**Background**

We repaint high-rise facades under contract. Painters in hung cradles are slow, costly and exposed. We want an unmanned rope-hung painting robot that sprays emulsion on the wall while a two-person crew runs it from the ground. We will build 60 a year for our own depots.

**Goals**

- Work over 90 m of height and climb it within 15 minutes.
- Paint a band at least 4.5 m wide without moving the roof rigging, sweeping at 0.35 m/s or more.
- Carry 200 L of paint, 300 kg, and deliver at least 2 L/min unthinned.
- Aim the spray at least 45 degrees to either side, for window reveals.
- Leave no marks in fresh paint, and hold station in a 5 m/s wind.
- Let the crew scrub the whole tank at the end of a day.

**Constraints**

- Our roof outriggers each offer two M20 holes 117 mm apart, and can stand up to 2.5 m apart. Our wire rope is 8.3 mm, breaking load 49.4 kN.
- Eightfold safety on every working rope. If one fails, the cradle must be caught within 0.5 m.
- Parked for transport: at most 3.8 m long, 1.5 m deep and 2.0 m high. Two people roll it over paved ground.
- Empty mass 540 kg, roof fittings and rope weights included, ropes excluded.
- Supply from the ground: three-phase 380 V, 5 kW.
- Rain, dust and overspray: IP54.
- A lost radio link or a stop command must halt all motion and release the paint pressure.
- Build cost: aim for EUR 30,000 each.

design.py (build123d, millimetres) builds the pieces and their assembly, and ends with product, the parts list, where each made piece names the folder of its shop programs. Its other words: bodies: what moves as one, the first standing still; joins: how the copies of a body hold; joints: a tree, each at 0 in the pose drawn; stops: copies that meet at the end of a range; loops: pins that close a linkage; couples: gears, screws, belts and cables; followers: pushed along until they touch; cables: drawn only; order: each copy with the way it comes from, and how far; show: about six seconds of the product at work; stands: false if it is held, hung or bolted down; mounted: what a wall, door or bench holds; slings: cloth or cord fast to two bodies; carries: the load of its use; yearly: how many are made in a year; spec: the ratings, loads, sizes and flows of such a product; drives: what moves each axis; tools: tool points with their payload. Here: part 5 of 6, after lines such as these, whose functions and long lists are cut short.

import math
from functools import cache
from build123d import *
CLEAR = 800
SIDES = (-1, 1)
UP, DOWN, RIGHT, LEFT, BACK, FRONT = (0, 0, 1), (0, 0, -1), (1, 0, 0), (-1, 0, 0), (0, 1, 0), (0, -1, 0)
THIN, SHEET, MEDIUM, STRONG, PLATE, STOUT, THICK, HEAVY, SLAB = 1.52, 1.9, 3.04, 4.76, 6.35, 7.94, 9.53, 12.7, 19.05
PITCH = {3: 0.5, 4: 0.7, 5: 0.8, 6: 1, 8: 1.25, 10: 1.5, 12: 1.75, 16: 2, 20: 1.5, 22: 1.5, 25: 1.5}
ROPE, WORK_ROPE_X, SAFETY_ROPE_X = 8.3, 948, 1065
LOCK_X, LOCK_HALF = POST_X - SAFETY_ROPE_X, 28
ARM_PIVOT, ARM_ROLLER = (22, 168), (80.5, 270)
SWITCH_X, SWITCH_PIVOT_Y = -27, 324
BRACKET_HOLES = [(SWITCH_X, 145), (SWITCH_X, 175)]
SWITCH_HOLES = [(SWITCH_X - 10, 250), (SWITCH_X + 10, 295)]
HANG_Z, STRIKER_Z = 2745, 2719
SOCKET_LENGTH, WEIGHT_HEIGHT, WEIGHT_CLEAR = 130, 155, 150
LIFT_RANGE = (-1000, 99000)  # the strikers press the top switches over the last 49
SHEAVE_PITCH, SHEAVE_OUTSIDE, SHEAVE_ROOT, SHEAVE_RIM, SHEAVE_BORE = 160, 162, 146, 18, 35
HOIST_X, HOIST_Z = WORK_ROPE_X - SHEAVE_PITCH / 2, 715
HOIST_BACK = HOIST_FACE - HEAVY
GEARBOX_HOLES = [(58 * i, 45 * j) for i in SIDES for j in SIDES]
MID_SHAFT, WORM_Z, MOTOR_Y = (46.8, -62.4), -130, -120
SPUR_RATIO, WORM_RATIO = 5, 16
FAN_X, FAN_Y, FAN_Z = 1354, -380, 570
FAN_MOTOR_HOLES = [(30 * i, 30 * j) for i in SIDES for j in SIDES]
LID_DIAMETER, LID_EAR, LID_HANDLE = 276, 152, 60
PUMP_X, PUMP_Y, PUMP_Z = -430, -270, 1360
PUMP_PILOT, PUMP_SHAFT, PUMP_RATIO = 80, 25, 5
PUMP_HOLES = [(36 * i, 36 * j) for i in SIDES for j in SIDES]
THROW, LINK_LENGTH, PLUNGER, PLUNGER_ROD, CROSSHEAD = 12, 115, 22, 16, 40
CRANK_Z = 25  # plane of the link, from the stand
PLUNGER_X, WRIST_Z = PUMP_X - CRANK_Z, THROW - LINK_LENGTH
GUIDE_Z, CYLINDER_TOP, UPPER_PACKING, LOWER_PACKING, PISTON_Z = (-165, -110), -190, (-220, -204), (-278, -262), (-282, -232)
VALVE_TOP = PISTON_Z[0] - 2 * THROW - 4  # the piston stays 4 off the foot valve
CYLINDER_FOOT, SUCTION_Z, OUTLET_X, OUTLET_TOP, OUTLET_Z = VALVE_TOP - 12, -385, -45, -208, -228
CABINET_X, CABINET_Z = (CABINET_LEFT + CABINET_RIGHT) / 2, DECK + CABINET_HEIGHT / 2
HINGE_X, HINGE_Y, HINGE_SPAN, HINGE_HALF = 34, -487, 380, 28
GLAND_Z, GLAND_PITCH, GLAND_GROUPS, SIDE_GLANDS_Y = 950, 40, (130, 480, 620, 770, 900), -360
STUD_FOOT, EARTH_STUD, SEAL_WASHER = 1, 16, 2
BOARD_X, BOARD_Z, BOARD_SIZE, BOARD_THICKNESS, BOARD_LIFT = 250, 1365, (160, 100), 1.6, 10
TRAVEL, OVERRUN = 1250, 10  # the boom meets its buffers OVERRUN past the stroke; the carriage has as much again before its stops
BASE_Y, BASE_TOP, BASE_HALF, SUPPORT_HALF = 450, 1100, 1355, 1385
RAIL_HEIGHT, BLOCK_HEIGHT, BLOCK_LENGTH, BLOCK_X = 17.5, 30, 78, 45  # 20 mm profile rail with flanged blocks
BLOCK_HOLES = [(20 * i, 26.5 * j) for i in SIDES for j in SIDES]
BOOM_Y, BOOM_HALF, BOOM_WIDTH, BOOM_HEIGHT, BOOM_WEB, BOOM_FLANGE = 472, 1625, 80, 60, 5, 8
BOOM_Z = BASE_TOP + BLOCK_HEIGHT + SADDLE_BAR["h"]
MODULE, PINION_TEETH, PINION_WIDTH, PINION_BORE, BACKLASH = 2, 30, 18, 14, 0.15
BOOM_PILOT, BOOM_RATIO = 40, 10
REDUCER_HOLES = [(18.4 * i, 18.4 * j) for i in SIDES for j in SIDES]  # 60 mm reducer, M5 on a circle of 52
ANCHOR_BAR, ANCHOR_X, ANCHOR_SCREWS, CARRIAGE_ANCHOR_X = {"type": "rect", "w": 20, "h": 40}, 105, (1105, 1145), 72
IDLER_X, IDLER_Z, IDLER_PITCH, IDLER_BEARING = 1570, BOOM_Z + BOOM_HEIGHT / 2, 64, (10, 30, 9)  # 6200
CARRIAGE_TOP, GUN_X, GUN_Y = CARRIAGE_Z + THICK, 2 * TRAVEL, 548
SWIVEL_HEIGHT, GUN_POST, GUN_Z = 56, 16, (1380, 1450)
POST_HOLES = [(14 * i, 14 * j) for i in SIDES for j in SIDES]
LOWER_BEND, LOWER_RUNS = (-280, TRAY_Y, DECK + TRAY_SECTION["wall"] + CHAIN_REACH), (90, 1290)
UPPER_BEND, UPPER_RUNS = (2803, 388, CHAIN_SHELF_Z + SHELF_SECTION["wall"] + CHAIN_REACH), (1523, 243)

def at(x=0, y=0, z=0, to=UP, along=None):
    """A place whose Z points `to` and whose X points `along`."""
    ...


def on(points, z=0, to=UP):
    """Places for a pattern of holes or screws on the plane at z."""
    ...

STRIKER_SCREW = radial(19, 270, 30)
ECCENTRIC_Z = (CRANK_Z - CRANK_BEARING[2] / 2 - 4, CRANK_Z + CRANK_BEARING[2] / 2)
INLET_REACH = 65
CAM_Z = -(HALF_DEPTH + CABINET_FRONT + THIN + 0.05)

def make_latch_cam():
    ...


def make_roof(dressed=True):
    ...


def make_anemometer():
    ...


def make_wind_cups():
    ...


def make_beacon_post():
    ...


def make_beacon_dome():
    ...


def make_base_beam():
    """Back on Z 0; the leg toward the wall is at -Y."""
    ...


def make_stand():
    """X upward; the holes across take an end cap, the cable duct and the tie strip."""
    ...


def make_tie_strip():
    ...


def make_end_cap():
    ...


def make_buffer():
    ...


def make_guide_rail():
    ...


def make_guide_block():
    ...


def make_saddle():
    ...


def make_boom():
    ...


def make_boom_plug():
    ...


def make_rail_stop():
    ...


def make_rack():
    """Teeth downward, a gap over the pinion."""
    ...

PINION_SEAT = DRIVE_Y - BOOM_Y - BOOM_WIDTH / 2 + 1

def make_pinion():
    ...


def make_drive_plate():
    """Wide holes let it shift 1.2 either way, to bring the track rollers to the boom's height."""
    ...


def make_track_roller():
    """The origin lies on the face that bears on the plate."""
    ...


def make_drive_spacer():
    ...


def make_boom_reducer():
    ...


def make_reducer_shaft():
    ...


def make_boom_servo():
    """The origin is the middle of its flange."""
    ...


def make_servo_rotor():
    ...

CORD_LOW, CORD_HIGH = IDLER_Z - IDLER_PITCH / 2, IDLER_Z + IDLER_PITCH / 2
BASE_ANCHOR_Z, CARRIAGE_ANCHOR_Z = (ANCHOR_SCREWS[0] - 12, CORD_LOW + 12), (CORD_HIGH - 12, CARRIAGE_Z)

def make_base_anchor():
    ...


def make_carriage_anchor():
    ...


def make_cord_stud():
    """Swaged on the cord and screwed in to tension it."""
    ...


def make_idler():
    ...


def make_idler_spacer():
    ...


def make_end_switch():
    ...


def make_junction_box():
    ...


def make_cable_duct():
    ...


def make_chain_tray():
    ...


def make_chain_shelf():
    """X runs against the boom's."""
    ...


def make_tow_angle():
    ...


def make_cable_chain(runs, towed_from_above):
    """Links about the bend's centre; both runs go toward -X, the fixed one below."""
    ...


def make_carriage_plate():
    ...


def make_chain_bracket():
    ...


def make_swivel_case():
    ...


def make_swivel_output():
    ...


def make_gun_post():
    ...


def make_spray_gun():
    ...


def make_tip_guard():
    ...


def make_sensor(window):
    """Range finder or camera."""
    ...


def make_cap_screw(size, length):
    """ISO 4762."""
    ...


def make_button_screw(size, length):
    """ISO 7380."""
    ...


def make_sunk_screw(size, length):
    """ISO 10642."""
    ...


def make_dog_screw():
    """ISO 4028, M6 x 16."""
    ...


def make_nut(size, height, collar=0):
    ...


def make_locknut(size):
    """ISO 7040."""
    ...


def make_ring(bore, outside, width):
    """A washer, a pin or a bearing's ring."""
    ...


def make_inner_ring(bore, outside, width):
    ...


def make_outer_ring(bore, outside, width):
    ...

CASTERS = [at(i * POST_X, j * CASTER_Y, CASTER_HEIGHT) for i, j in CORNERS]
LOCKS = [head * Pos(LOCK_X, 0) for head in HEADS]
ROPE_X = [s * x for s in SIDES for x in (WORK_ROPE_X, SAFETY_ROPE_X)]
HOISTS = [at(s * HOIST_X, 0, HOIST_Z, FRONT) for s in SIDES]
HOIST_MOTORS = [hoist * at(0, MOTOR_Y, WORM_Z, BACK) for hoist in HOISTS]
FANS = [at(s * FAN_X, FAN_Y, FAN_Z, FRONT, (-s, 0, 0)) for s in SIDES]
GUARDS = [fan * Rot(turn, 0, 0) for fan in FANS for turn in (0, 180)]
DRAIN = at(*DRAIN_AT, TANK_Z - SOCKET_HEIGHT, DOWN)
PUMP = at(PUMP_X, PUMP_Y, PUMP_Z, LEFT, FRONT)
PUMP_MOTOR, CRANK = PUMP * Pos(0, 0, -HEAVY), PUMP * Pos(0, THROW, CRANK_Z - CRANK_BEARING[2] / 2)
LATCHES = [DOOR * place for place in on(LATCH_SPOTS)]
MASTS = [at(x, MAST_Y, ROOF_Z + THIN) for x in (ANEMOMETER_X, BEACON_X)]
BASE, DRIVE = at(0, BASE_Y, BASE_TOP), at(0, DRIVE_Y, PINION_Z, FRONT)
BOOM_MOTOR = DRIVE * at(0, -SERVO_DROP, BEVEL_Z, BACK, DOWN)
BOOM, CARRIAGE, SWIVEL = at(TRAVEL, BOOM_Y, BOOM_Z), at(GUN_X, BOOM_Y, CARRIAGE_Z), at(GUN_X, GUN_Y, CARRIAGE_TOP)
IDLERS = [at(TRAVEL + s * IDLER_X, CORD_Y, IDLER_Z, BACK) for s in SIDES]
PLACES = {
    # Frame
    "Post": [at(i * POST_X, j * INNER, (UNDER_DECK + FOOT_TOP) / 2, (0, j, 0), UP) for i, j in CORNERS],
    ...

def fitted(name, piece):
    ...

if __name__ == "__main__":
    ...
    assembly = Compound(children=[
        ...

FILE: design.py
        *fitted("Latch cam", make_latch_cam()),  # Latch cam
        *fitted("Cam screw", make_button_screw(5, 10)),  # Cam screw
        *fitted("Roof", make_roof()),  # Roof
        *fitted("Roof screw", make_button_screw(4, 8)),  # Roof screw
        *fitted("Anemometer", make_anemometer()),  # Anemometer
        *fitted("Wind cups", make_wind_cups()),  # Wind cups
        *fitted("Beacon post", make_beacon_post()),  # Beacon post
        *fitted("Beacon dome", make_beacon_dome()),  # Beacon dome
        *fitted("Mast nut", make_nut(20, 10)),  # Mast nut
        *fitted("Base beam", make_base_beam()),  # Base beam
        *fitted("Stand", make_stand()),  # Stand
        *fitted("Beam screw", make_sunk_screw(8, 20)),  # Beam screw
        *fitted("Stand screw", make_cap_screw(10, 25)),  # Stand screw
        *fitted("End cap", make_end_cap()),  # End cap
        *fitted("Cap screw", make_cap_screw(6, 60)),  # Cap screw
        *fitted("Buffer", make_buffer()),  # Buffer
        *fitted("Guide rail", make_guide_rail()),  # Guide rail
        *fitted("Rail screw", make_cap_screw(5, 16)),  # Rail screw
        *fitted("Drive plate", make_drive_plate()),  # Drive plate
        *fitted("Drive spacer", make_drive_spacer()),  # Drive spacer
        *fitted("Drive plate screw", make_cap_screw(6, 60)),  # Drive plate screw
        *fitted("Drive plate washer", make_ring(6.4, 12, 1.6)),  # Drive plate washer
        *fitted("Boom reducer", make_boom_reducer()),  # Boom reducer
        *fitted("Reducer shaft", make_reducer_shaft()),  # Reducer shaft
        *fitted("Boom servo", make_boom_servo()),  # Boom servo
        *fitted("Servo rotor", make_servo_rotor()),  # Servo rotor
        *fitted("Reducer screw", make_cap_screw(5, 16)),  # Reducer screw
        *fitted("Pinion", make_pinion()),  # Pinion
        *fitted("Pinion washer", make_ring(5.3, 20, 1.5)),  # Pinion washer
        *fitted("Pinion screw", make_button_screw(5, 12)),  # Pinion screw
        *fitted("Track roller", make_track_roller()),  # Track roller
        *fitted("Track roller washer", make_ring(8.4, 16, 1.6)),  # Track roller washer
        *fitted("Track roller nut", make_nut(8, 4)),  # Track roller nut
        *fitted("Base anchor", make_base_anchor()),  # Base anchor
        *fitted("Anchor screw", make_cap_screw(6, 30)),  # Anchor screw
        *fitted("Cord stud", make_cord_stud()),  # Cord stud
        *fitted("Stud nut", make_nut(6, 3)),  # Stud nut
        *fitted("End switch", make_end_switch()),  # End switch
        *fitted("End switch screw", make_cap_screw(4, 20)),  # End switch screw
        *fitted("Junction box", make_junction_box()),  # Junction box
        *fitted("Junction screw", make_button_screw(4, 10)),  # Junction screw
        *fitted("Cable duct", make_cable_duct()),  # Cable duct
        *fitted("Duct screw", make_button_screw(5, 10)),  # Duct screw
        *fitted("Tie strip", make_tie_strip()),  # Tie strip
        *fitted("Strip screw", make_button_screw(5, 12)),  # Strip screw
        *fitted("Chain tray", make_chain_tray()),  # Chain tray
        *fitted("Tray screw", make_sunk_screw(4, 10)),  # Tray screw
        *fitted("Lower chain", make_cable_chain(LOWER_RUNS, True)),  # Lower chain
        *fitted("Upper chain", make_cable_chain(UPPER_RUNS, False)),  # Upper chain
        *fitted("Chain screw", make_button_screw(4, 8)),  # Chain screw
        *fitted("Chain bolt", make_button_screw(4, 14)),  # Chain bolt
        *fitted("Chain nut", make_locknut(4)),  # Chain nut
        *fitted("Boom", make_boom()),  # Boom
        *fitted("Saddle", make_saddle()),  # Saddle
        *fitted("Saddle screw", make_sunk_screw(8, 65)),  # Saddle screw
        *fitted("Boom block", make_guide_block()),  # Boom block
        *fitted("Boom block screw", make_cap_screw(5, 20)),  # Boom block screw
        *fitted("Rack", make_rack()),  # Rack
        *fitted("Rack screw", make_cap_screw(5, 20)),  # Rack screw
        *fitted("Boom plug", make_boom_plug()),  # Boom plug
        *fitted("Idler", make_idler()),  # Idler
        *fitted("Idler inner ring", make_inner_ring(*IDLER_BEARING)),  # Idler inner ring
        *fitted("Idler outer ring", make_outer_ring(*IDLER_BEARING)),  # Idler outer ring
        *fitted("Idler spacer", make_idler_spacer()),  # Idler spacer
        *fitted("Idler screw", make_cap_screw(10, 60)),  # Idler screw
        *fitted("Rail stop", make_rail_stop()),  # Rail stop
        *fitted("Stop screw", make_cap_screw(6, 30)),  # Stop screw
        *fitted("Chain shelf", make_chain_shelf()),  # Chain shelf
        *fitted("Tow angle", make_tow_angle()),  # Tow angle
        *fitted("Shelf screw", make_button_screw(4, 10)),  # Shelf screw
        *fitted("Carriage block", make_guide_block()),  # Carriage block
        *fitted("Carriage plate", make_carriage_plate()),  # Carriage plate
        *fitted("Carriage screw", make_cap_screw(6, 20)),  # Carriage screw
        *fitted("Chain bracket", make_chain_bracket()),  # Chain bracket
        *fitted("Carriage anchor", make_carriage_anchor()),  # Carriage anchor
        *fitted("Carriage anchor screw", make_sunk_screw(6, 20)),  # Carriage anchor screw
        *fitted("Swivel case", make_swivel_case()),  # Swivel case
        *fitted("Swivel output", make_swivel_output()),  # Swivel output
        *fitted("Swivel screw", make_cap_screw(5, 16)),  # Swivel screw
        *fitted("Gun post", make_gun_post()),  # Gun post
        *fitted("Post screw", make_cap_screw(4, 12)),  # Post screw
        *fitted("Spray gun", make_spray_gun()),  # Spray gun
        *fitted("Tip guard", make_tip_guard()),  # Tip guard
        *fitted("Gun set screw", make_dog_screw()),  # Gun set screw
        *fitted("Range finder", make_sensor(16)),  # Range finder
        *fitted("Camera", make_sensor(24)),  # Camera
        *fitted("Sensor screw", make_button_screw(4, 10)),  # Sensor screw
    ])

# ---------------------------------------------------------------- product
STEEL, SHEET_STEEL, STAINLESS, ALUMINIUM, EXTRUSION = "mild steel S235", "steel DC01", "stainless steel 304", "aluminium 6061-T6", "aluminium 6063-T6"
PINK, BRONZE, GREY, HOOD_GREY = "#f840b0 paint", "#66502e paint", "grey paint", "stainless steel"
CASTER = "swivel caster 150 with brake, 350 kg"
LOCK = "swing-arm safety lock for 8.3 mm rope, 30 kN, set to trip at 2 to 3 degrees"
SWITCH = "roller-lever limit switch, spring return, staggered contacts at 15 and 30 degrees, positive opening, 24 V, IP66"
HOIST = "hoist motor 1.1 kW 380 V 1400 rpm with worm and spur gearbox 80:1, spring brake 15 N m, centrifugal descent limiter and encoder"
FAN_MOTOR = "permanent-magnet fan motor 750 W 380 V 1750 rpm, IP55"
PUMP_DRIVE = "pump motor 1.5 kW 380 V 1400 rpm with planetary gearbox 5:1, taper roller output bearings for 6 kN"
FLUID = "double-acting airless fluid section with oiled crosshead, piston 22, rod 16, 227 bar"
VALVE = "ball valve DN12, M20x1.5"
AIR = "oil-free compressor 230 V 180 W with 1 litre receiver, pressure switch and 24 V valve"
SERVO = "servo motor 400 W 1.27 N m with brake and absolute encoder, right-angle planetary reducer 10:1"
ACTUATOR = "servo actuator 50 W with absolute encoder, strain wave 50:1"
GUN = "automatic airless gun 250 bar, air piloted, guard 7/8-14, tip 0.43"
CHAIN = "cable chain 52 x 34, R100, with end brackets"
LATCH = "quarter-turn cabinet latch, IP65"
WIND = "cup anemometer 24 V, 0 to 30 m/s"
BEACON = "warning beacon 24 V 3 W with aerials for 2.4 GHz and 433 MHz"


def made(material, finish, threads=()):
    return {"material": material, "finish": finish, **({"threads": threads} if threads else {})}


def bought(name, material, finish, grams, threads=()):
    return {"bought": name, "material": material, "finish": finish, "grams": grams, **({"threads": threads} if threads else {})}


def tapped(size, places, depth):
    return [one for p in places for one in thread(False, size, PITCH[size], p.position, (p * Pos(0, 0, -depth)).position)]


def thread(male, size, pitch, start, end):
    return [{"male": male, "d": size, "pitch": pitch, "from": list(start), "to": list(end)}]


def stud(size, length):
    return thread(True, size, PITCH[size], (0, 0, 0), (0, 0, -length))


def every(*names):
    return [f"{name}-{k + 1}" for name in names for k in range(len(PLACES[name]))]


def share(k, parts, *names):
    """The copies that belong to the k-th of so many like assemblies."""
    return [copy for name in names for size in [len(PLACES[name]) // parts] for copy in every(name)[k * size:(k + 1) * size]]


def place_of(copy):
    name, _, number = copy.rpartition("-")
    return PLACES[name][int(number) - 1]


def joined(how, *pairs):
    """Joins each copy of a pair's first piece to the nearest copy of its second, or to so many of them."""
    near = lambda copy, name: sorted(every(name), key=lambda other: (place_of(other).position - place_of(copy).position).length)
    return [[copy, other, how] for first, second, *count in pairs for copy in every(first) for other in near(copy, second)[:count[0] if count else 1]]


def point(x, y, z):
    return [x, y, z + CLEAR]


def heading(place):
    return [round(v, 6) for v in place.z_axis.direction]


def hinge(name, parent, place, **more):
    return {"name": name, "type": "hinge", "on": parent, "moves": name, "at": point(*place.position), "axis": heading(place), **more}


def put(copies, way, travel):
    return [{"put": copies, "from": list(way), "travel": travel}]


def axially(copies, travel=60, sign=1):
    """Each copy comes in along its own Z."""
    ways = {}
    for copy in copies:
        ways.setdefault(tuple(sign * v for v in heading(place_of(copy))), []).append(copy)
    return [step for way, some in ways.items() for step in put(some, way, travel)]


def group(name, first, *steps):
    return [{"group": name, "steps": [{"put": first}] + sum(steps, [])}]


def along_path(copies, *moves):
    return [{"put": copies, "path": [list(move) for move in moves]}]


def run(body, corners, radius):
    """A cable's way through the corners, each rounded to the radius."""
    spots = [Vector(point(*corner)) for corner in corners]
    ways = [(b - a).normalized() for a, b in zip(spots, spots[1:])]
    marks = [(spots[0], ways[0])]
    for spot, before, after in zip(spots[1:], ways, ways[1:]):
        setback = radius * math.tan(math.radians(before.get_angle(after)) / 2)
        marks += [(spot - before * setback, before), (spot + after * setback, after)]
    marks.append((spots[-1], ways[-1]))
    marks = marks[:1] + [b for a, b in zip(marks, marks[1:]) if (b[0] - a[0]).length > 1]
    return [[body, [round(v, 2) for v in spot], [round(v, 4) for v in way]] for spot, way in marks]


def cable(diameter, *stretches, finish="black rubber"):
    """Each stretch is a body and its corners."""
    return {"d": diameter, "finish": finish, "through": [mark for body, *corners in stretches for mark in run(body, corners, 3.5 * diameter)]}


PIECES = {
    # Frame
    "Post": made(STEEL, PINK),
    "Top rail": made(STEEL, PINK),
    "Bottom rail": made(STEEL, PINK),
    "End sill": made(STEEL, PINK),
    "End rail": made(STEEL, PINK),
    "Upright": made(STEEL, PINK),
    "End post": made(STEEL, PINK),
    "Fan rail": made(STEEL, PINK),
    "Tie bar": made(STEEL, PINK),
    "Brace": made(STEEL, PINK),
    "Rear brace": made(STEEL, PINK),
    "Head plate": made(STEEL, PINK),
    "Foot plate": made(STEEL, PINK),
    "Guard post": made(STEEL, PINK),
    "Rear guard": made(STEEL, PINK),
    "Side guard": made(STEEL, PINK),
    "Gate bar": made(ALUMINIUM, PINK),
    "Gate screw": {"bought": "ISO4762 M8x16"},
    "Track bearer": made(STEEL, PINK),
    "Deck bearer": made(STEEL, PINK),
    "Slide support": made(STEEL, PINK),
    "Fan plate": made(STEEL, PINK),
    "Hoist lug": made(STEEL, PINK),
    "Compressor shelf": made(STEEL, PINK),
    "Caster plate": bought(CASTER, "steel", "black paint", 550),
    "Caster fork": bought(CASTER, "steel", "black paint", 1300),
    "Caster wheel": bought(CASTER, "PA6", "#bdb8ae plastic", 650),
    "Caster screw": {"bought": "ISO4762 M8x16"},
    "Cable clip": bought("spring cable clip for 41 mm channel", "PA6", "white plastic", 1),
    "Distance sensor": bought("laser distance sensor 24 V, 0.1 to 4 m, RS-485, IP67", "aluminium", "black paint", 80),
    "Distance sensor screw": {"bought": "ISO7380 M4x8"},
    # Ropes and safety locks
    "Hanger plate": made("structural steel S355", "zinc steel"),
    "Rope socket": bought("swaged fork socket on 8.3 mm wire rope, 49.4 kN", "steel", "zinc steel", 550),
    "Socket bolt": {"bought": "ISO4017 M16x55"},
    "Socket nut": {"bought": "ISO7040 M16"},
    "Striker": bought("striker plate 190 for the top switch, bore 18", "steel", "zinc steel", 1100, tapped(8, [STRIKER_SCREW], 10)),
    "Striker screw": {"bought": "ISO4026 M8x10"},
    "Rope weight": bought("clamp-on rope weight 8 kg", "cast iron", "grey paint", 8000),
    "Rope guide": made("acetal (POM)", "black plastic"),
    "Guide sleeve": made("stainless steel 303", "stainless steel"),
    "Guide shim": bought("shim ring DIN 988 11 x 17 x 0.5", STAINLESS, "stainless steel", 0.5),
    "Guide bolt": {"bought": "ISO4017 M10x80"},
    "Guide nut": {"bought": "ISO7040 M10"},
    "Lock case": bought(LOCK, "steel", "#6d7272 paint", 4200, tapped(6, on(BRACKET_HOLES, LOCK_HALF), 12)),
    "Lock arm": bought(LOCK, "steel", "#74828a paint", 1100),
    "Lock bolt": {"bought": "ISO4017 M12x80"},
    "Lock nut": {"bought": "ISO7040 M12"},
    "Lock shim": bought("shim ring DIN 988 13 x 19 x 0.5", STAINLESS, "stainless steel", 0.6),
    "Switch bracket": made(STAINLESS, "stainless steel"),
    "Bracket screw": {"bought": "ISO7380 M6x12"},
    "Limit switch": bought(SWITCH, "zinc", "#8c7c68 paint", 280, tapped(5, on(SWITCH_HOLES, LOCK_HALF), 12)),
    "Switch lever": bought(SWITCH, "stainless steel", "stainless steel", 30),
    "Switch screw": {"bought": "ISO7380 M5x12"},
    # Hoists
    "Hoist plate": made(STEEL, "black paint"),
    "Sheave case": made(ALUMINIUM, "black paint"),
    "Traction sheave": made("alloy steel 42CrMo4", "blackened steel"),
    "Hoist gearbox": bought(HOIST, "aluminium", "dark grey paint", 7000, tapped(10, on(GEARBOX_HOLES, HOIST_BACK), 19)),
    "Hoist shaft": bought(HOIST, "steel", "steel", 3000),
    "Hoist worm wheel": bought(HOIST, "bronze", "bronze", 850),
    "Hoist stator": bought(HOIST, "aluminium", "grey paint", 9000),
    "Hoist rotor": bought(HOIST, "steel", "steel", 4500),
    "Hoist brake": bought(HOIST, "steel", "black paint", 3000),
    "Hoist encoder": bought(HOIST, "aluminium", "black paint", 250),
    "Gearbox screw": {"bought": "ISO4762 M10x30"},
    "Roller spacer": made("free-cutting steel 11SMnPb30", "zinc steel"),
    "Guide ring": made("structural steel S355", "zinc steel"),
    "Roller screw": {"bought": "ISO7380 M10x50"},
    "Sheave inner ring": bought("ball bearing 6206-2RS", "steel", "steel", 70),
    "Sheave outer ring": bought("ball bearing 6206-2RS", "steel", "steel", 130),
    "Case dowel": {"bought": "ISO2338 6x20"},
    "Case screw": {"bought": "ISO4762 M6x25"},
    "Tail tube": made("case-hardening steel 16MnCr5", "blackened steel"),
    "Tail plate": made(STEEL, "blackened steel"),
    "Tail screw": {"bought": "ISO7380 M6x12"},
    "Pressure yoke": made(STEEL, "black paint"),
    "Pressure cheek": made(STEEL, "black paint"),
    "Pressure roller": bought("sealed track roller NATR10, 10 x 30 x 15", "steel", "steel", 65),
    "Pressure bolt": {"bought": "ISO4017 M10x40"},
    "Pressure nut": {"bought": "ISO7040 M10"},
    "Disc springs": bought("stack of 12 disc springs DIN 2093 A20, free 18.6, 1.53 kN at 14.5", "spring steel", "blackened steel", 24),
    "Shoulder screw": bought("shoulder screw ISO 7379 10 x 40, M8", "steel", "blackened steel", 38, stud(8, 13)),
    "Hoist screw": {"bought": "ISO4762 M12x25"},
    "Hoist washer": bought("wedge-locking washer pair M12, 13 x 25.4 x 3", "steel", "zinc steel", 9),
    # Fans
    "Fan drum": made(STAINLESS, "stainless steel"),
    "Fan spider": made(STAINLESS, "stainless steel"),
    "Fan bracket": made(STAINLESS, "stainless steel"),
    "Guard band": made(STAINLESS, "stainless steel"),
    "Guard spoke": made(STAINLESS, "stainless steel"),
    "Guard spiral": made(STAINLESS, "stainless steel"),
    "Guard boss": made(STAINLESS, "stainless steel"),
    "Guard screw": {"bought": "TAPPING 4.2x9.5"},
    "Fan stator": bought(FAN_MOTOR, "aluminium", "grey paint", 3600, tapped(6, on(FAN_MOTOR_HOLES), 11)),
    "Fan rotor": bought(FAN_MOTOR, "steel", "steel", 1300),
    "Fan motor screw": {"bought": "ISO4762 M6x12"},
    "Fan hub": made(ALUMINIUM, "aluminium"),
    "Hub set screw": {"bought": "ISO4026 M5x10"},
    "Impeller": made("aluminium 5052-H32", "aluminium"),
    "Impeller screw": {"bought": "ISO4762 M5x10"},
    "Fan screw": {"bought": "ISO4762 M8x25"},
    "Fan nut": {"bought": "ISO7040 M8"},
    # Tank and compressor
    "Roller track": bought("roller track 820 x 240, rollers 38, 400 kg", "steel", "zinc steel", 8000),
    "Track screw": {"bought": "ISO7380 M6x16"},
    "Tank keeper": made(STEEL, "zinc steel"),
    "Keeper screw": {"bought": "ISO7380 M6x20"},
    "Out-stop screw": {"bought": "ISO4762 M6x14"},
    "Out-stop nut": {"bought": "ISO7040 M6"},
    "Track nut": {"bought": "ISO7040 M6"},
    "Tank shell": made(STAINLESS, BRONZE),
    "Tank end": made(STAINLESS, BRONZE),
    "Tank baffle": made(STAINLESS, "stainless steel"),
    "Tank top": made(STAINLESS, BRONZE),
    "Hatch frame": made(STAINLESS, BRONZE),
    "Hatch seal": bought("self-adhesive seal 10 x 3, closed-cell EPDM foam", "foam", "black foam", 10),
    "Hatch cover": made("aluminium 5052-H32", BRONZE),
    "Skid": made(STAINLESS, BRONZE),
    "Skid tab": made(STAINLESS, BRONZE),
    "Skid lug": made(STAINLESS, BRONZE),
    "Tank screw": {"bought": "ISO4762 M8x25"},
    "Tank nut": {"bought": "ISO7040 M8"},
    "Dip tube": made(STAINLESS, "stainless steel"),
    "Suction strainer": bought("clip-on suction strainer 54, 10 mesh, for tube 25", STAINLESS, "stainless steel", 60),
    "Return tube": made(STAINLESS, "stainless steel"),
    "Tank socket": made(STAINLESS, "stainless steel"),
    "Funnel": made(STAINLESS, "#8e2a26 paint"),
    "Filler neck": made(STAINLESS, BRONZE),
    "Funnel ring": made(STAINLESS, "#8e2a26 paint"),
    "Lid seal": bought("self-adhesive ring seal 250 x 270 x 3, closed-cell EPDM foam", "foam", "black foam", 4),
    "Funnel lid": made("aluminium 5052-H32", "#8fae62 paint"),
    "Lid handle": bought("bridge handle 120, M5", "PA6", "#6f9c58 plastic", 45, tapped(5, on([(s * LID_HANDLE, 0) for s in SIDES], 0, DOWN), 12)),
    "Handle screw": {"bought": "ISO7380 M5x12"},
    "Lid knob": bought("star knob 32, stud M6x10", "PA6", "black plastic", 15, stud(6, 10)),
    "Tank handle": bought("weld-on chest handle 84", STAINLESS, "stainless steel", 110),
    "Drain valve": bought(VALVE, "stainless steel", "stainless steel", 220, stud(20, 12)),
    "Drain lever": bought(VALVE, "stainless steel", "#e8502a plastic", 40),
    "Level sensor": bought("ultrasonic level sensor 24 V, M20x1.5", "PP", "black plastic", 60, stud(20, 14)),
    "Breather": bought("tank breather M20x1.5 with splash cap", "PP", "black plastic", 12, stud(20, 14)),
    "Suction clamp": bought("hose clamp coupling 25", STAINLESS, "stainless steel", 60),
    "Return clamp": bought("hose clamp coupling 12", STAINLESS, "stainless steel", 30),
    "Compressor": bought(AIR, "aluminium", "#55575a paint", 7000),
    "Air receiver": bought(AIR, "aluminium", "aluminium", 1600),
    "Compressor screw": {"bought": "ISO4762 M6x20"},
    "Compressor nut": {"bought": "ISO7040 M6"},
    "Supply gland": bought("cable gland M25x1.5 with wire-mesh support grip, 1.5 kN", "brass", "black paint", 110, stud(25, 8)),
    # Pump and hood
    "Pump foot": made(STEEL, GREY),
    "Pump stand": made(STEEL, GREY),
    "Pump gusset": made(STEEL, GREY),
    "Pump foot screw": {"bought": "ISO4762 M8x25"},
    "Pump foot nut": {"bought": "ISO7040 M8"},
    "Pump gearbox": bought(PUMP_DRIVE, "aluminium", "dark grey paint", 3000, tapped(8, on(PUMP_HOLES), 16)),
    "Pump shaft": bought(PUMP_DRIVE, "steel", "steel", 1300, tapped(8, [at(z=ECCENTRIC_Z[1] + HEAVY - 0.5)], 20)),
    "Pump stator": bought(PUMP_DRIVE, "aluminium", "black paint", 10000),
    "Pump rotor": bought(PUMP_DRIVE, "steel", "steel", 5000),
    "Pump motor screw": {"bought": "ISO4762 M8x25"},
    "Eccentric": made("steel C45", "steel"),
    "Crank inner ring": bought("ball bearing 6012-2RS C3", "steel", "steel", 160),
    "Crank outer ring": bought("ball bearing 6012-2RS C3", "steel", "steel", 260),
    "Pump link": made("structural steel S355", "blackened steel"),
    "Wrist bush": bought("dry plain bush 12 x 14 x 15, PTFE-lined", "bronze", "bronze", 5),
    "Crank washer": bought("shaft end washer 8.5 x 34 x 3", "steel", "zinc steel", 20),
    "Crank screw": {"bought": "ISO4762 M8x20"},
    "Pump cylinder": bought(FLUID, "stainless steel", "stainless steel", 5000, thread(False, 28, 1.5, (0, 0, CYLINDER_TOP), (0, 0, UPPER_PACKING[1])) + thread(False, 36, 1.5, (0, 0, CYLINDER_FOOT), (0, 0, VALVE_TOP))),
    "Crosshead bush": bought(FLUID, "bronze", "bronze", 120),
    "Packing": bought(FLUID, "PTFE", "white plastic", 20),
    "Piston packing": bought(FLUID, "PTFE", "white plastic", 15),
    "Packing nut": bought(FLUID, "brass", "brass", 110, thread(True, 28, 1.5, (0, 0, CYLINDER_TOP + 2), (0, 0, UPPER_PACKING[1]))),
    "Foot valve": bought(FLUID, "stainless steel", "stainless steel", 500, thread(True, 36, 1.5, (0, 0, CYLINDER_FOOT), (0, 0, VALVE_TOP))),
    "Inlet ball": bought(FLUID, "stainless steel", "chrome", 8),
    "Outlet ball": bought(FLUID, "stainless steel", "chrome", 2),
    "Plunger": bought(FLUID, "stainless steel", "chrome", 560),
    "Wrist pin": bought("wrist pin 12 f7 x 36, hardened and ground", "steel", "steel", 32),
    "Cylinder screw": {"bought": "ISO4762 M10x60"},
    "Cylinder dowel": {"bought": "ISO2338 12x24"},
    "Paint filter": bought("airless manifold filter 250 bar with prime and relief valve, pressure sensor and 24 V dump valve, open without power", "aluminium", "dark grey paint", 1900),
    "Filter screw": {"bought": "ISO4762 M6x14"},
    "Hood front": made(STAINLESS, HOOD_GREY),
    "Hood back": made(STAINLESS, HOOD_GREY),
    "Hood top": made(STAINLESS, HOOD_GREY),
    "Hood foot": made(STAINLESS, HOOD_GREY),
    "Hood foot screw": {"bought": "ISO7380 M5x8"},
    "Hood knob": bought("star knob 32, stud M6x10", "PA6", "black plastic", 15, stud(6, 10)),
    "Grip bezel": made(STAINLESS, "stainless steel"),
    "Grip": bought("recessed pull 175 x 70", "ABS", "black plastic", 60),
    "Grip screw": {"bought": "TAPPING 2.9x9.5"},
    # Cabinet
    "Cabinet shell": made(SHEET_STEEL, PINK),
    "Left side": made(SHEET_STEEL, PINK),
    "Right side": made(SHEET_STEEL, PINK),
    "Cabinet face": made(SHEET_STEEL, PINK),
    "Gland strip": made(STEEL, PINK),
    "Cabinet boss": made(STEEL, PINK),
    "Roof bearer": made(STEEL, PINK),
    "Cabinet screw": {"bought": "ISO4762 M8x20"},
    "Cabinet washer": bought("bonded sealing washer M8", "steel", "zinc steel", 3),
    "Cabinet nut": {"bought": "ISO7040 M8"},
    "Earth stud": bought("large-flange earth weld stud M6x16", "steel", "copper", 4.5, thread(True, 6, 1, (0, 0, STUD_FOOT), (0, 0, EARTH_STUD))),
    "Earth lug": bought("ring terminal M6 with toothed washer", "brass", "tin", 1.8),
    "Earth nut": {"bought": "ISO7040 M6"},
    "Large gland": bought("cable gland M20x1.5, 10 to 14 mm", "PA6", "black plastic", 12, stud(20, 8)),
    "Small gland": bought("cable gland M20x1.5, 5 to 9 mm", "PA6", "black plastic", 12, stud(20, 8)),
    "Grommet": bought("grommet 14, bore 8", "rubber EPDM", "black rubber", 1),
    "Cabinet fan": bought("filter fan 120 mm, 24 V 4 W, IP54", "PBT-GF30", "black plastic", 180),
    "Vent screw": {"bought": "TAPPING 4.2x13"},
    "Exit filter": bought("exit filter 230 x 130 with louvres and mat, IP54", "ABS V0", "light grey plastic", 160),
    "Outlet screw": {"bought": "TAPPING 4.2x13"},
    "Power inlet": bought("IEC 60309 angled inlet 3P+N+E 16 A 400 V", "PA6", "#b3202a plastic", 230, thread(False, 40, 3, (0, -40, INLET_REACH), (0, -24, INLET_REACH))),
    "Inlet screw": {"bought": "TAPPING 4.2x13"},
    "Power connector": bought("IEC 60309 connector 3P+N+E 16 A 400 V with locking ring", "PA6", "#b3202a plastic", 190, thread(True, 40, 3, (0, 0, 0), (0, 0, -14))),
    "Supply plug": bought("IEC 60309 plug 3P+N+E 16 A 400 V", "PA6", "#b3202a plastic", 170),
    "Backplate": made("aluminium 5052-H32", "aluminium"),
    "Backplate screw": {"bought": "ISO7380 M6x16"},
    "Inverter": bought("inverter 3 x 380 V 1.5 kW 4.1 A, safe torque off, brake output, encoder input, RS-485", "PC-ABS V0", "dark grey plastic", 1400),
    "Servo drive": bought("servo drive 230 V 400 W 2.8 A, 8.4 A peak, safe torque off, brake output, RS-485", "PC-ABS V0", "black plastic", 900),
    "Braking resistor": bought("braking resistor 400 ohm 500 W in a touch-safe cage, with thermal switch, IP54", "aluminium", "aluminium", 1200),
    "Resistor screw": {"bought": "ISO4762 M6x12"},
    "Drive screw": {"bought": "ISO7380 M4x8"},
    "DIN rail": bought("mounting rail EN 60715 35 x 7.5", "steel", "zinc steel", 150),
    "DIN screw": {"bought": "ISO7380 M4x6"},
    "Main breaker": bought("breaker 4-pole C16 with 30 mA type B leakage trip, rail clip", "PA6 V0", "white plastic", 480),
    "Branch breaker": bought("breaker 1P+N C6, rail clip", "PA6 V0", "white plastic", 110),
    "Contactor": bought("contactor 3-pole 18 A, coil 24 V, rail clip", "PA6 V0", "dark grey plastic", 420),
    "Terminal block": bought("distribution terminals 3P+N+E 32 A, rail clip", "PA6 V0", "grey plastic", 200),
    "Safety relay": bought("two-channel safety relay 24 V, rail clip", "PA6 V0", "yellow plastic", 190),
    "Safety receiver": bought("two-channel safety radio receiver 24 V for a hand-held stop button, PL d, rail clip", "PA6 V0", "yellow plastic", 250),
    "Power supply": bought("power supply 230 V to 24 V 5 A, rail clip", "aluminium", "aluminium", 600),
    "Board pillar": bought("hexagon pillar M3x10, male and female", "brass", "nickel", 2, stud(3, 5) + tapped(3, [at(z=BOARD_LIFT)], 7)),
    "Control board": made("FR4", "green"),
    "Board screw": {"bought": "ISO7380 M3x6"},
    "Door seal": bought("self-adhesive door seal 7 x 5, EPDM foam", "foam", "black foam", 15),
    "Door": made(SHEET_STEEL, PINK),
    "Button panel": made(SHEET_STEEL, PINK),
    "Fixed knuckle": bought("weld-on hinge knuckle 10 x 28, bore 6", STEEL, PINK, 12),
    "Door knuckle": bought("weld-on hinge knuckle 10 x 28, bore 6.1", STEEL, PINK, 12),
    "Hinge pin": bought("grooved hinge pin 6 x 56 with head", "steel", "zinc steel", 14),
    "Button": bought("push button 22 mm, IP65", "stainless steel", "chrome", 25, stud(22, 14)),
    "Lamp": bought("pilot lamp 22 mm, LED 24 V, IP65", "PC", "white plastic", 15, stud(22, 14)),
    "Stop button": bought("emergency stop button 22 mm, twist to release", "PA6", "#ee5a1e plastic", 45, stud(22, 14)),
    "Contact block": bought("contact block with M22 collar, 24 V 3 A", "PA6 V0", "black plastic", 25, tapped(22, [at()], 14)),
    "Latch housing": bought(LATCH, "zinc", "#3a1c30 paint", 90, stud(22, 16)),
    "Latch handle": bought(LATCH, "zinc", "#3a1c30 paint", 70, tapped(5, [at(z=CAM_Z - MEDIUM + 0.2, to=DOWN)], 12)),
    "Latch nut": bought("lock nut M22x1.5", "steel", "zinc steel", 12, tapped(22, [at(z=6)], 6)),
    "Latch cam": bought("cam 25 mm with ramps for a quarter-turn latch, square 7", "steel", "zinc steel", 15),
    "Cam screw": {"bought": "ISO7380 M5x10"},
    "Roof": made(SHEET_STEEL, PINK),
    "Roof screw": {"bought": "ISO7380 M4x8"},
    "Anemometer": bought(WIND, "aluminium", "#2a1418 paint", 260, stud(20, 14)),
    "Wind cups": bought(WIND, "stainless steel", "stainless steel", 40),
    "Beacon post": bought(BEACON, "aluminium", "aluminium", 240, stud(20, 14)),
    "Beacon dome": bought(BEACON, "PC", "white plastic", 50),
    "Mast nut": {"bought": "ISO4035 M20x1.5"},
    # Base of the slide
    "Base beam": made(EXTRUSION, "aluminium"),
    "Stand": made(ALUMINIUM, "aluminium"),
    "Beam screw": {"bought": "ISO10642 M8x20"},
    "Stand screw": {"bought": "ISO4762 M10x25"},
    "End cap": made(ALUMINIUM, "aluminium"),
    "Cap screw": {"bought": "ISO4762 M6x60"},
    "Buffer": bought("polyurethane buffer 20 x 11, stud M6", "polyurethane rubber", "black rubber", 8, stud(6, 10)),
    "Guide rail": bought("profile rail HGR20", "steel", "steel", 5900),
    "Rail screw": {"bought": "ISO4762 M5x16"},
    "Drive plate": made(ALUMINIUM, "aluminium"),
    "Drive spacer": made(ALUMINIUM, "aluminium"),
    "Drive plate screw": {"bought": "ISO4762 M6x60"},
    "Drive plate washer": {"bought": "ISO7089 M6"},
    "Boom reducer": bought(SERVO, "aluminium", "aluminium", 1100, tapped(5, on(REDUCER_HOLES), 10)),
    "Reducer shaft": bought(SERVO, "steel", "steel", 280, tapped(5, [at(z=PINION_SEAT + PINION_WIDTH - 0.5)], 12)),
    "Boom servo": bought(SERVO, "aluminium", "black paint", 1400),
    "Servo rotor": bought(SERVO, "steel", "steel", 450),
    "Reducer screw": {"bought": "ISO4762 M5x16"},
    "Pinion": made("alloy steel 42CrMo4", "blackened steel"),
    "Pinion washer": bought("shaft end washer 5.3 x 20 x 1.5", "steel", "zinc steel", 3),
    "Pinion screw": {"bought": "ISO7380 M5x12"},
    "Track roller": bought("sealed eccentric track roller KRE19, stud M8", "steel", "steel", 32, thread(True, 8, 1.25, (0, 0, -7), (0, 0, -16))),
    "Track roller washer": {"bought": "ISO7089 M8"},
    "Track roller nut": {"bought": "ISO4035 M8"},
    "Base anchor": made(ALUMINIUM, "aluminium", tapped(6, [at(CORD_LOW - sum(BASE_ANCHOR_Z) / 2, 0, ANCHOR_BAR["h"] / 2)], ANCHOR_BAR["h"])),
    "Anchor screw": {"bought": "ISO4762 M6x30"},
    "Cord stud": bought("swage stud M6 on 2.5 mm wire rope", "stainless steel", "stainless steel", 14, thread(True, 6, 1, (0, 0, 12), (0, 0, -15))),
    "Stud nut": {"bought": "ISO4035 M6"},
    "End switch": bought("inductive proximity switch, range 8 mm, 24 V, IP67", "PBT-GF30", "yellow plastic", 40),
    "End switch screw": {"bought": "ISO4762 M4x20"},
    "Junction box": bought("junction box 300 x 76 x 80, IP66, with terminals and glands", "PC", "black plastic", 600),
    "Junction screw": {"bought": "ISO7380 M4x10"},
    "Cable duct": made("PVC", "black plastic"),
    "Duct screw": {"bought": "ISO7380 M5x10"},
    "Tie strip": made(EXTRUSION, "aluminium"),
    "Strip screw": {"bought": "ISO7380 M5x12"},
    "Chain tray": made(EXTRUSION, "aluminium"),
    "Tray screw": {"bought": "ISO10642 M4x10"},
    "Lower chain": bought(CHAIN, "PA6", "black plastic", 1500),

    "Upper chain": bought(CHAIN, "PA6", "black plastic", 1850),
    "Chain screw": {"bought": "ISO7380 M4x8"},
    "Chain bolt": {"bought": "ISO7380 M4x14"},
    "Chain nut": {"bought": "ISO10511 M4"},
    # Boom
    "Boom": made(EXTRUSION, "aluminium"),
    "Saddle": made(ALUMINIUM, "aluminium"),
    "Saddle screw": {"bought": "ISO10642 M8x65"},
    "Boom block": bought("ball block HGW20CC with double wipers, bolted from below", "steel", "steel", 400),
    "Boom block screw": {"bought": "ISO4762 M5x20"},
    "Rack": bought("rack module 2, 20 x 20 x 2600", "steel", "blackened steel", 7000),
    "Rack screw": {"bought": "ISO4762 M5x20"},
    "Boom plug": made(ALUMINIUM, "aluminium"),
    "Idler": made(ALUMINIUM, "aluminium"),
    "Idler inner ring": {"bought": "BEARING 6200"},
    "Idler outer ring": {"bought": "BEARING 6200"},
    "Idler spacer": made(ALUMINIUM, "aluminium"),
    "Idler screw": {"bought": "ISO4762 M10x60"},
    "Rail stop": made(ALUMINIUM, "aluminium"),
    "Stop screw": {"bought": "ISO4762 M6x30"},
    "Chain shelf": made(EXTRUSION, "aluminium"),
    "Tow angle": made(EXTRUSION, "aluminium"),
    "Shelf screw": {"bought": "ISO7380 M4x10"},
    # Carriage and guns
    "Carriage block": bought("ball block HGW20CC with double wipers", "steel", "steel", 400, tapped(6, on(BLOCK_HOLES, BLOCK_HEIGHT), 10)),
    "Carriage plate": made(ALUMINIUM, "aluminium"),
    "Carriage screw": {"bought": "ISO4762 M6x20"},
    "Chain bracket": made(STAINLESS, "stainless steel"),
    "Carriage anchor": made(ALUMINIUM, "aluminium", tapped(6, [at(CORD_HIGH - sum(CARRIAGE_ANCHOR_Z) / 2, 0, ANCHOR_BAR["h"] / 2)], ANCHOR_BAR["h"])),
    "Carriage anchor screw": {"bought": "ISO10642 M6x20"},
    "Swivel case": bought(ACTUATOR, "aluminium", "dark grey paint", 620),
    "Swivel output": bought(ACTUATOR, "steel", "steel", 180, tapped(4, on(POST_HOLES, SWIVEL_HEIGHT), 9)),
    "Swivel screw": {"bought": "ISO4762 M5x16"},
    "Gun post": made("stainless steel 303", "stainless steel"),
    "Post screw": {"bought": "ISO4762 M4x12"},
    "Spray gun": bought(GUN, "stainless steel", "stainless steel", 620, tapped(6, [at(0, -20, 0, FRONT)], 12) + thread(True, 22.2, 1.81, (0, 62, 0), (0, 84, 0))),
    "Tip guard": bought(GUN, "PA6", "#d8d2c4 plastic", 60, thread(False, 22.2, 1.81, (0, 70, 0), (0, 84, 0))),
    "Gun set screw": bought("dog-point set screw ISO 4028 M6x16", "steel", "blackened steel", 2.3, stud(6, 12)),
    "Range finder": bought("laser range finder 24 V, 0.1 to 2 m", "aluminium", "black paint", 110),
    "Camera": bought("inspection camera with radio link, 24 V, IP67", "aluminium", "#8a8676 paint", 130),
    "Sensor screw": {"bought": "ISO7380 M4x10"},
}

SIDE_NAMES = ("left", "right")
MOVING = {
    "boom": every("Boom", "Saddle", "Saddle screw", "Boom block", "Boom block screw", "Rack", "Rack screw", "Boom plug", "Idler inner ring", "Idler spacer", "Idler screw", "Rail stop", "Stop screw",
                  "Chain shelf", "Tow angle", "Shelf screw", "Upper chain") + share(1, 2, "Guide rail", "Rail screw") + every("Chain screw")[2:],
    "carriage": every("Carriage block", "Carriage plate", "Carriage screw", "Chain bracket", "Carriage anchor", "Carriage anchor screw", "Swivel case", "Swivel screw", "Range finder", "Camera", "Sensor screw")
    + share(1, 2, "Cord stud", "Stud nut") + every("Chain bolt", "Chain nut"),
    "guns": every("Swivel output", "Gun post", "Post screw", "Spray gun", "Tip guard", "Gun set screw"),
    "pinion": every("Reducer shaft", "Pinion", "Pinion washer", "Pinion screw"),
    "servo rotor": every("Servo rotor"),
    "pump": every("Pump shaft", "Eccentric", "Crank inner ring", "Crank washer", "Crank screw"),
    "pump rotor": every("Pump rotor"),
    "pump link": every("Pump link", "Crank outer ring", "Wrist bush"),
    "plunger": every("Plunger", "Wrist pin", "Outlet ball"),
    "door": every("Door", "Button panel", "Door knuckle", "Button", "Lamp", "Stop button", "Contact block", "Latch housing", "Latch nut") + share(1, 3, "Earth stud", "Earth lug", "Earth nut"),
    "lower latch": share(0, 2, "Latch handle", "Latch cam", "Cam screw"),
    "upper latch": share(1, 2, "Latch handle", "Latch cam", "Cam screw"),
    "wind cups": every("Wind cups"),
    "drain": every("Drain lever"),
    **{f"{side} {body}": share(k, 2, *names) for k, side in enumerate(SIDE_NAMES) for body, *names in (
        ("hoist", "Hoist shaft", "Traction sheave", "Sheave inner ring"), ("worm wheel", "Hoist worm wheel"), ("hoist rotor", "Hoist rotor"),
        ("fan", "Fan rotor", "Fan hub", "Hub set screw", "Impeller", "Impeller screw"), ("lock arm", "Lock arm"), ("switch lever", "Switch lever"), ("idler", "Idler", "Idler outer ring"))},
    **{f"{body} {k + 1}": share(k, 4, name) for k in range(4) for body, name in (("caster", "Caster fork"), ("wheel", "Caster wheel"), ("weight", "Rope weight"))},
}
RIGGING = every("Hanger plate", "Rope socket", "Socket bolt", "Socket nut", "Striker", "Striker screw", "Supply plug")
BODIES = {"rigging": RIGGING, "cradle": [copy for copy in every(*PLACES) if copy not in set(sum(MOVING.values(), RIGGING))], **MOVING}

ROPE_PER_DEGREE, RACK_PER_DEGREE = math.pi * SHEAVE_PITCH / 360, math.pi * MODULE * PINION_TEETH / 360
BOOM_RANGE, CARRIAGE_RANGE = ([-2 * TRAVEL - k * OVERRUN, k * OVERRUN] for k in (1, 2))
JOINTS = [
    {"name": "lift", "type": "cord", "on": "rigging", "moves": "cradle", "at": point(-WORK_ROPE_X, 0, HANG_Z), "axis": list(DOWN), "range": list(LIFT_RANGE)},
    # Each weight is clamped to its rope's tail, clear of the ground; it is let down to be taken off
    *[{"name": f"weight {k}", "type": "cord", "on": "rigging", "moves": f"weight {k}", "at": point(x, 0, HANG_Z), "axis": list(DOWN), "range": [0, WEIGHT_CLEAR]} for k, x in enumerate(ROPE_X, 1)],
    {"name": "boom", "type": "slide", "on": "cradle", "moves": "boom", "at": point(TRAVEL, BASE_Y, BASE_TOP + RAIL_HEIGHT / 2), "axis": list(RIGHT), "range": BOOM_RANGE},
    {"name": "carriage", "type": "slide", "on": "boom", "moves": "carriage", "at": point(GUN_X, BOOM_Y, BOOM_Z + BOOM_HEIGHT + RAIL_HEIGHT / 2), "axis": list(RIGHT), "range": CARRIAGE_RANGE},
    hinge("guns", "carriage", SWIVEL * Pos(0, 0, SWIVEL_HEIGHT - 8), range=[-60, 60]),
    hinge("pinion", "cradle", DRIVE), hinge("servo rotor", "cradle", BOOM_MOTOR * Pos(0, 0, -40)),
    hinge("pump", "cradle", PUMP_MOTOR), hinge("pump rotor", "cradle", PUMP_MOTOR * Pos(0, 0, -180)), hinge("pump link", "pump", PUMP * Pos(0, THROW, CRANK_Z)),
    {"name": "plunger", "type": "slide", "on": "cradle", "moves": "plunger", "at": point(PLUNGER_X, PUMP_Y, PUMP_Z + sum(GUIDE_Z) / 2), "axis": list(UP), "range": [-2 * THROW, 0]},
    hinge("door", "cradle", at(HINGE_X, HINGE_Y, CABINET_Z, DOWN), range=[0, 143], after={"lower latch": 90, "upper latch": 90}, holds_by="hand"),
    hinge("lower latch", "door", LATCHES[0], range=[0, 90], holds_by=["Latch cam-1", "Cabinet face-1"]),
    hinge("upper latch", "door", LATCHES[1], range=[0, 90], holds_by=["Latch cam-2", "Cabinet face-1"]),
    hinge("wind cups", "cradle", MASTS[0] * Pos(0, 0, 90)),
    hinge("drain", "cradle", DRAIN * at(0, 15, 22, FRONT), range=[0, 90], holds_by=["Drain lever-1", "Drain valve-1"]),
    *[joint for k, (s, side) in enumerate(zip(SIDES, SIDE_NAMES)) for joint in (
        hinge(f"{side} hoist", "cradle", at(s * HOIST_X, 0, HOIST_Z, (0, -s, 0)), range=[end / ROPE_PER_DEGREE for end in LIFT_RANGE]),
        hinge(f"{side} worm wheel", "cradle", HOISTS[k] * at(*MID_SHAFT, -100, (0, 0, s))),
        hinge(f"{side} hoist rotor", "cradle", HOIST_MOTORS[k] * Pos(0, 0, -100)),
        hinge(f"{side} fan", "cradle", FANS[k] * Pos(0, 0, -30)),
        hinge(f"{side} lock arm", "cradle", LOCKS[k] * Pos(*ARM_PIVOT), range=[-15, 0], holds_by="load"),
        hinge(f"{side} switch lever", "cradle", LOCKS[k] * Pos(SWITCH_X, SWITCH_PIVOT_Y, 20), range=[-45, 0], holds_by="load"),
        hinge(f"{side} idler", "boom", IDLERS[k]))],
    *[joint for k, caster in enumerate(CASTERS) for joint in (
        hinge(f"caster {k + 1}", "cradle", caster * Pos(0, 0, -18)), hinge(f"wheel {k + 1}", f"caster {k + 1}", PLACES["Caster wheel"][k]))],
]

COUPLES = [
    {"follows": "pinion", "drive": "boom", "ratio": -1 / RACK_PER_DEGREE, "between": ["Pinion-1", "Rack-1"]},
    {"follows": "servo rotor", "drive": "pinion", "ratio": BOOM_RATIO, "between": ["Servo rotor-1", "Reducer shaft-1"], "unit": True},
    # Two cords from the base anchor round the boom's idlers to the carriage double the boom's travel.
    {"follows": "carriage", "drive": "boom", "ratio": 1, "cable": True},
    {"follows": "pump rotor", "drive": "pump", "ratio": PUMP_RATIO, "between": ["Pump rotor-1", "Pump shaft-1"], "unit": True},
    *[couple for k, side in enumerate(SIDE_NAMES, 1) for couple in (
        {"follows": "lift", "drive": f"{side} hoist", "ratio": ROPE_PER_DEGREE, "drum": f"Traction sheave-{k}"},
        {"follows": f"{side} worm wheel", "drive": f"{side} hoist", "ratio": -SPUR_RATIO, "between": [f"Hoist worm wheel-{k}", f"Hoist shaft-{k}"], "unit": True},
        {"follows": f"{side} hoist rotor", "drive": f"{side} worm wheel", "ratio": WORM_RATIO, "between": [f"Hoist rotor-{k}", f"Hoist worm wheel-{k}"], "unit": True})],
]

DRIVES = [
    *[{"joint": f"{side} hoist", "by": [f"Hoist stator-{k}", f"Hoist rotor-{k}"], "rated": 430, "peak": 950, "speed": 105, "brake": True} for k, side in enumerate(SIDE_NAMES, 1)],
    # 1.27 N m x 10 x 0.94 on a 30 mm radius; the guns move twice as fast as the boom
    {"joint": "boom", "by": ["Boom servo-1", "Servo rotor-1"], "rated": 400, "peak": 1200, "speed": 200, "brake": True},
    {"joint": "guns", "by": ["Swivel case-1", "Swivel output-1"], "rated": 5.4, "peak": 18, "speed": 120},
    # About 50 N of thrust each
    *[{"joint": f"{side} fan", "by": [f"Fan stator-{k}", f"Fan rotor-{k}"], "rated": 4.1, "peak": 8, "speed": 10500} for k, side in enumerate(SIDE_NAMES, 1)],
    # 280 turns of 9.1 cm3 a minute, 4.3 on the way up and 4.8 on the way down, give 2.5 L/min; the two tips pass 2.3 at 140 bar
    {"joint": "pump", "by": ["Pump stator-1", "Pump rotor-1"], "rated": 48, "peak": 112, "speed": 1680},
]

JOINS = joined(
    "weld",  # MAG on the frame and the pump stand, TIG on sheet and stainless steel, resistance welds on the guards
    ("Post", "Top rail"), ("Post", "Bottom rail"), ("Foot plate", "Post"), ("End sill", "Post", 2), ("Upright", "End sill"), ("End rail", "Upright"), ("End rail", "Top rail"), ("End post", "End sill"), ("End post", "End rail"),
    ("Fan rail", "Post"), ("Fan rail", "End post"), ("Fan plate", "Fan rail"), ("Tie bar", "Upright", 2), ("Head plate", "Upright"), ("Brace", "Head plate"), ("Brace", "End rail"), ("Rear brace", "Head plate"), ("Rear brace", "End rail"),
    ("Guard post", "Top rail"), ("Guard post", "Bottom rail"), ("Rear guard", "Guard post", 2), ("Side guard", "Guard post", 2), ("Track bearer", "Bottom rail", 2), ("Deck bearer", "Top rail", 2), ("Slide support", "Top rail"),
    ("Hoist lug", "Upright"), ("Compressor shelf", "End sill"), ("Compressor shelf", "Track bearer"),
    ("Tail tube", "Tail plate"), ("Pressure cheek", "Pressure yoke"), ("Fan spider", "Fan drum"), ("Fan bracket", "Fan drum"), ("Guard spoke", "Guard spiral"), ("Guard spoke", "Guard boss"),
    ("Tank end", "Tank shell"), ("Tank baffle", "Tank shell"), ("Tank top", "Tank shell"), ("Tank end", "Tank top"), ("Skid", "Tank shell"), ("Skid tab", "Skid"), ("Dip tube", "Tank top"), ("Return tube", "Tank top"), ("Hatch frame", "Tank top"),
    ("Skid lug", "Skid"), ("Filler neck", "Tank shell"), ("Funnel", "Filler neck"), ("Funnel ring", "Tank top"),
    ("Funnel ring", "Funnel"), ("Tank handle", "Tank shell"), ("Pump stand", "Pump foot"), ("Pump gusset", "Pump foot"), ("Pump gusset", "Pump stand"),
    ("Hood back", "Hood front"), ("Hood top", "Hood front"), ("Hood top", "Hood back"),
    ("Left side", "Cabinet shell"), ("Right side", "Cabinet shell"), ("Cabinet face", "Cabinet shell"), ("Cabinet face", "Left side"), ("Cabinet face", "Right side"), ("Cabinet boss", "Cabinet shell"), ("Roof bearer", "Cabinet shell"),
    ("Fixed knuckle", "Cabinet face"), ("Door knuckle", "Door"), ("Button panel", "Door"),
)
JOINS += [[copy, host, "weld"] for name, hosts in (
    ("Tank socket", ["Tank shell-1", "Tank top-1", "Tank top-1"]),
    ("Gland strip", ["Cabinet shell-1"] * len(GLAND_GROUPS) + ["Right side-1"]), ("Earth stud", ["Cabinet shell-1", "Door-1", "Deck bearer-4"])) for copy, host in zip(every(name), hosts)]
JOINS += [[spoke, band, "weld"] for k, band in enumerate(every("Guard band")) for spoke in share(k, 4, "Guard spoke")]
JOINS += joined("press", ("Hinge pin", "Fixed knuckle"), ("Sheave inner ring", "Hoist shaft"), ("Crank inner ring", "Eccentric"), ("Crank outer ring", "Pump link"), ("Wrist pin", "Plunger"), ("Idler outer ring", "Idler"),
                ("Wrist bush", "Pump link"), ("Cylinder dowel", "Pump stand"), ("Case dowel", "Hoist plate"), ("Crosshead bush", "Pump cylinder"))
JOINS += joined("clamp", *[(name, "DIN rail") for name in ("Main breaker", "Branch breaker", "Contactor", "Terminal block", "Safety relay", "Safety receiver", "Power supply")])
JOINS += joined("clamp", ("Cable clip", "Top rail"), ("Return clamp", "Return tube"), ("Suction strainer", "Dip tube")) + [["Suction clamp-1", "Dip tube-1", "clamp"], ["Suction clamp-2", "Foot valve-1", "clamp"]]
JOINS += joined("rests", ("Inlet ball", "Foot valve"), ("Outlet ball", "Plunger"))  # check balls lie on their seats
JOINS += joined("glue", ("Door seal", "Cabinet face"), ("Hatch seal", "Hatch frame"), ("Lid seal", "Funnel ring"))


def hoist_steps(k):
    mine = lambda *names: share(k, 2, *names)
    name = f"{SIDE_NAMES[k]} hoist"
    case, tail, yoke = (f"{name} {part}" for part in ("case", "tail", "yoke"))
    return group(tail, mine("Tail plate"), put(mine("Tail tube"), BACK, 40)) \
        + group(case, mine("Sheave case"), put([f"@{tail}"], BACK, 90), axially(mine("Tail screw"), 90)) \
        + group(yoke, mine("Pressure yoke"), put(mine("Pressure cheek"), DOWN, 40), put(mine("Pressure roller"), DOWN, 40), axially(mine("Pressure bolt")), axially(mine("Pressure nut"))) \
        + group(name, mine("Hoist gearbox", "Hoist shaft", "Hoist worm wheel", "Hoist stator", "Hoist rotor", "Hoist brake", "Hoist encoder"),
                 put(mine("Hoist plate"), FRONT, 110), axially(mine("Gearbox screw"), 110), put(mine("Roller spacer"), FRONT, 90), put(mine("Traction sheave"), FRONT, 90),
                 put(mine("Guide ring"), FRONT, 90), axially(mine("Roller screw"), 100), axially(mine("Case dowel"), 100),
                 put(mine("Sheave inner ring", "Sheave outer ring"), FRONT, 40), put([f"@{case}"], FRONT, 100), axially(mine("Case screw"), 260),
                 put([f"@{yoke}"], UP, 70), axially(mine("Disc springs"), 30), axially(mine("Shoulder screw"))) \
        + along_path([f"@{name}"], (0, 88, 0), (-SIDES[k] * 60, 0, 0), (0, 0, -750)) + axially(mine("Hoist washer")) + axially(mine("Hoist screw"))


def lock_steps(k):
    mine = lambda *names: share(k, 2, *names)
    shims = mine("Guide shim")
    guides = list(zip(mine("Rope guide"), mine("Guide sleeve"), shims[::2], shims[1::2]))
    return [step for guide, sleeve, *pair in guides for step in group(guide.lower(), [guide], axially([sleeve]), axially(pair)) + put([f"@{guide.lower()}"], UP, 80)] + axially(mine("Guide bolt"), 100) + axially(mine("Guide nut"), 40) \
        + group(f"lock {k + 1}", mine("Lock case", "Lock arm"), axially(mine("Lock shim"))) + put([f"@lock {k + 1}"], UP, 80) + axially(mine("Lock bolt"), 100) + axially(mine("Lock nut"), 40) \
        + axially(mine("Switch bracket")) + axially(mine("Bracket screw")) + put(mine("Limit switch", "Switch lever"), UP, 130) + axially(mine("Switch screw"))


def guard_steps(k):
    mine, way = lambda *names: share(k, 4, *names), heading(GUARDS[k])
    return group(f"guard {k + 1}", mine("Guard band"), put(mine("Guard spoke"), way, 30), put(mine("Guard spiral"), way, 30), put(mine("Guard boss"), way, 30)) \
        + put([f"@guard {k + 1}"], way, 50) + axially(mine("Guard screw"), 30)


def fan_steps(k):
    mine = lambda *names: share(k, 2, *names)
    name = f"{SIDE_NAMES[k]} fan"
    return group(name, mine("Fan drum"), put(mine("Fan spider"), FRONT, 120), put(mine("Fan bracket"), (-SIDES[k], 0, 0), 50), axially([f"Grommet-{k + 3}"], 30), put(mine("Fan stator", "Fan rotor"), BACK, 170), axially(mine("Fan motor screw"), 130),
                 put(mine("Fan hub"), FRONT, 110), axially(mine("Hub set screw"), 30), put(mine("Impeller"), FRONT, 90), axially(mine("Impeller screw"), 90), guard_steps(2 * k), guard_steps(2 * k + 1)) \
        + put([f"@{name}"], (SIDES[k], 0, 0), 450) + [step for half in (0, 1) for step in put([nut for nut in mine("Fan nut") if (place_of(nut).position.Y > FAN_Y) == half], BACK if half else FRONT, 80)] \
        + along_path(mine("Fan screw"), (-SIDES[k] * 100, 0, 0), (0, -300, 0))


def from_under_deck(nuts, side):
    return along_path(nuts, (0, 0, -55), (0, side * 1100, 0))


def earth_steps(k):
    return [step for name in ("Earth stud", "Earth lug", "Earth nut") for step in axially(share(k, 3, name))]


FRAME_STEPS = [{"put": ["Bottom rail-1"]}] + put(["Post-1", "Post-3"], FRONT, 80) + put(every("Track bearer", "End sill"), UP, 80) + put(["Bottom rail-2"], BACK, 80) + put(["Post-2", "Post-4"], BACK, 80) \
    + put(every("Foot plate"), DOWN, 40) + put(every("Compressor shelf"), UP, 80) + put(every("Upright"), UP, 80) + put(every("Hoist lug"), BACK, 60) + put(every("End post", "Guard post"), UP, 80) + put(every("Fan rail", "Rear guard", "Side guard"), UP, 400) \
    + put(every("Top rail"), UP, 60) + put(every("End rail", "Deck bearer"), UP, 120) + put(every("Slide support") + ["Earth stud-3"], UP, 60) + axially(every("Fan plate")) \
    + put(every("Tie bar"), UP, 80) + put(every("Head plate"), UP, 200) + put(["Brace-1"], (0, -1, 1), 150) + put(["Rear brace-1"], (0, 1, 1), 150) \
    + [step for k in range(4) for step in put(share(k, 4, "Caster plate", "Caster fork", "Caster wheel"), DOWN, 60)] \
    + [step for k, s in enumerate(SIDES) for step in along_path([copy for corner in range(4) for copy in share(2 * corner + k, 8, "Caster screw")], (0, 0, -25), (s * 120, 0, 0), (0, 0, -200))]

def onto_tracks(name):
    return [step for k, s in enumerate(SIDES) for step in along_path(share(k, 2, name), (0, 0, 50), (-s * 60, 0, 0), (0, -1100, 0))]


def keeper_steps(k):
    mine = lambda *names: share(k, 2, *names)
    return group(f"keeper {k + 1}", mine("Tank keeper"), axially(mine("Out-stop screw")), axially(mine("Out-stop nut"))) + along_path([f"@keeper {k + 1}"], (-SIDES[k] * 50, 0, 0), (0, 1100, 0))
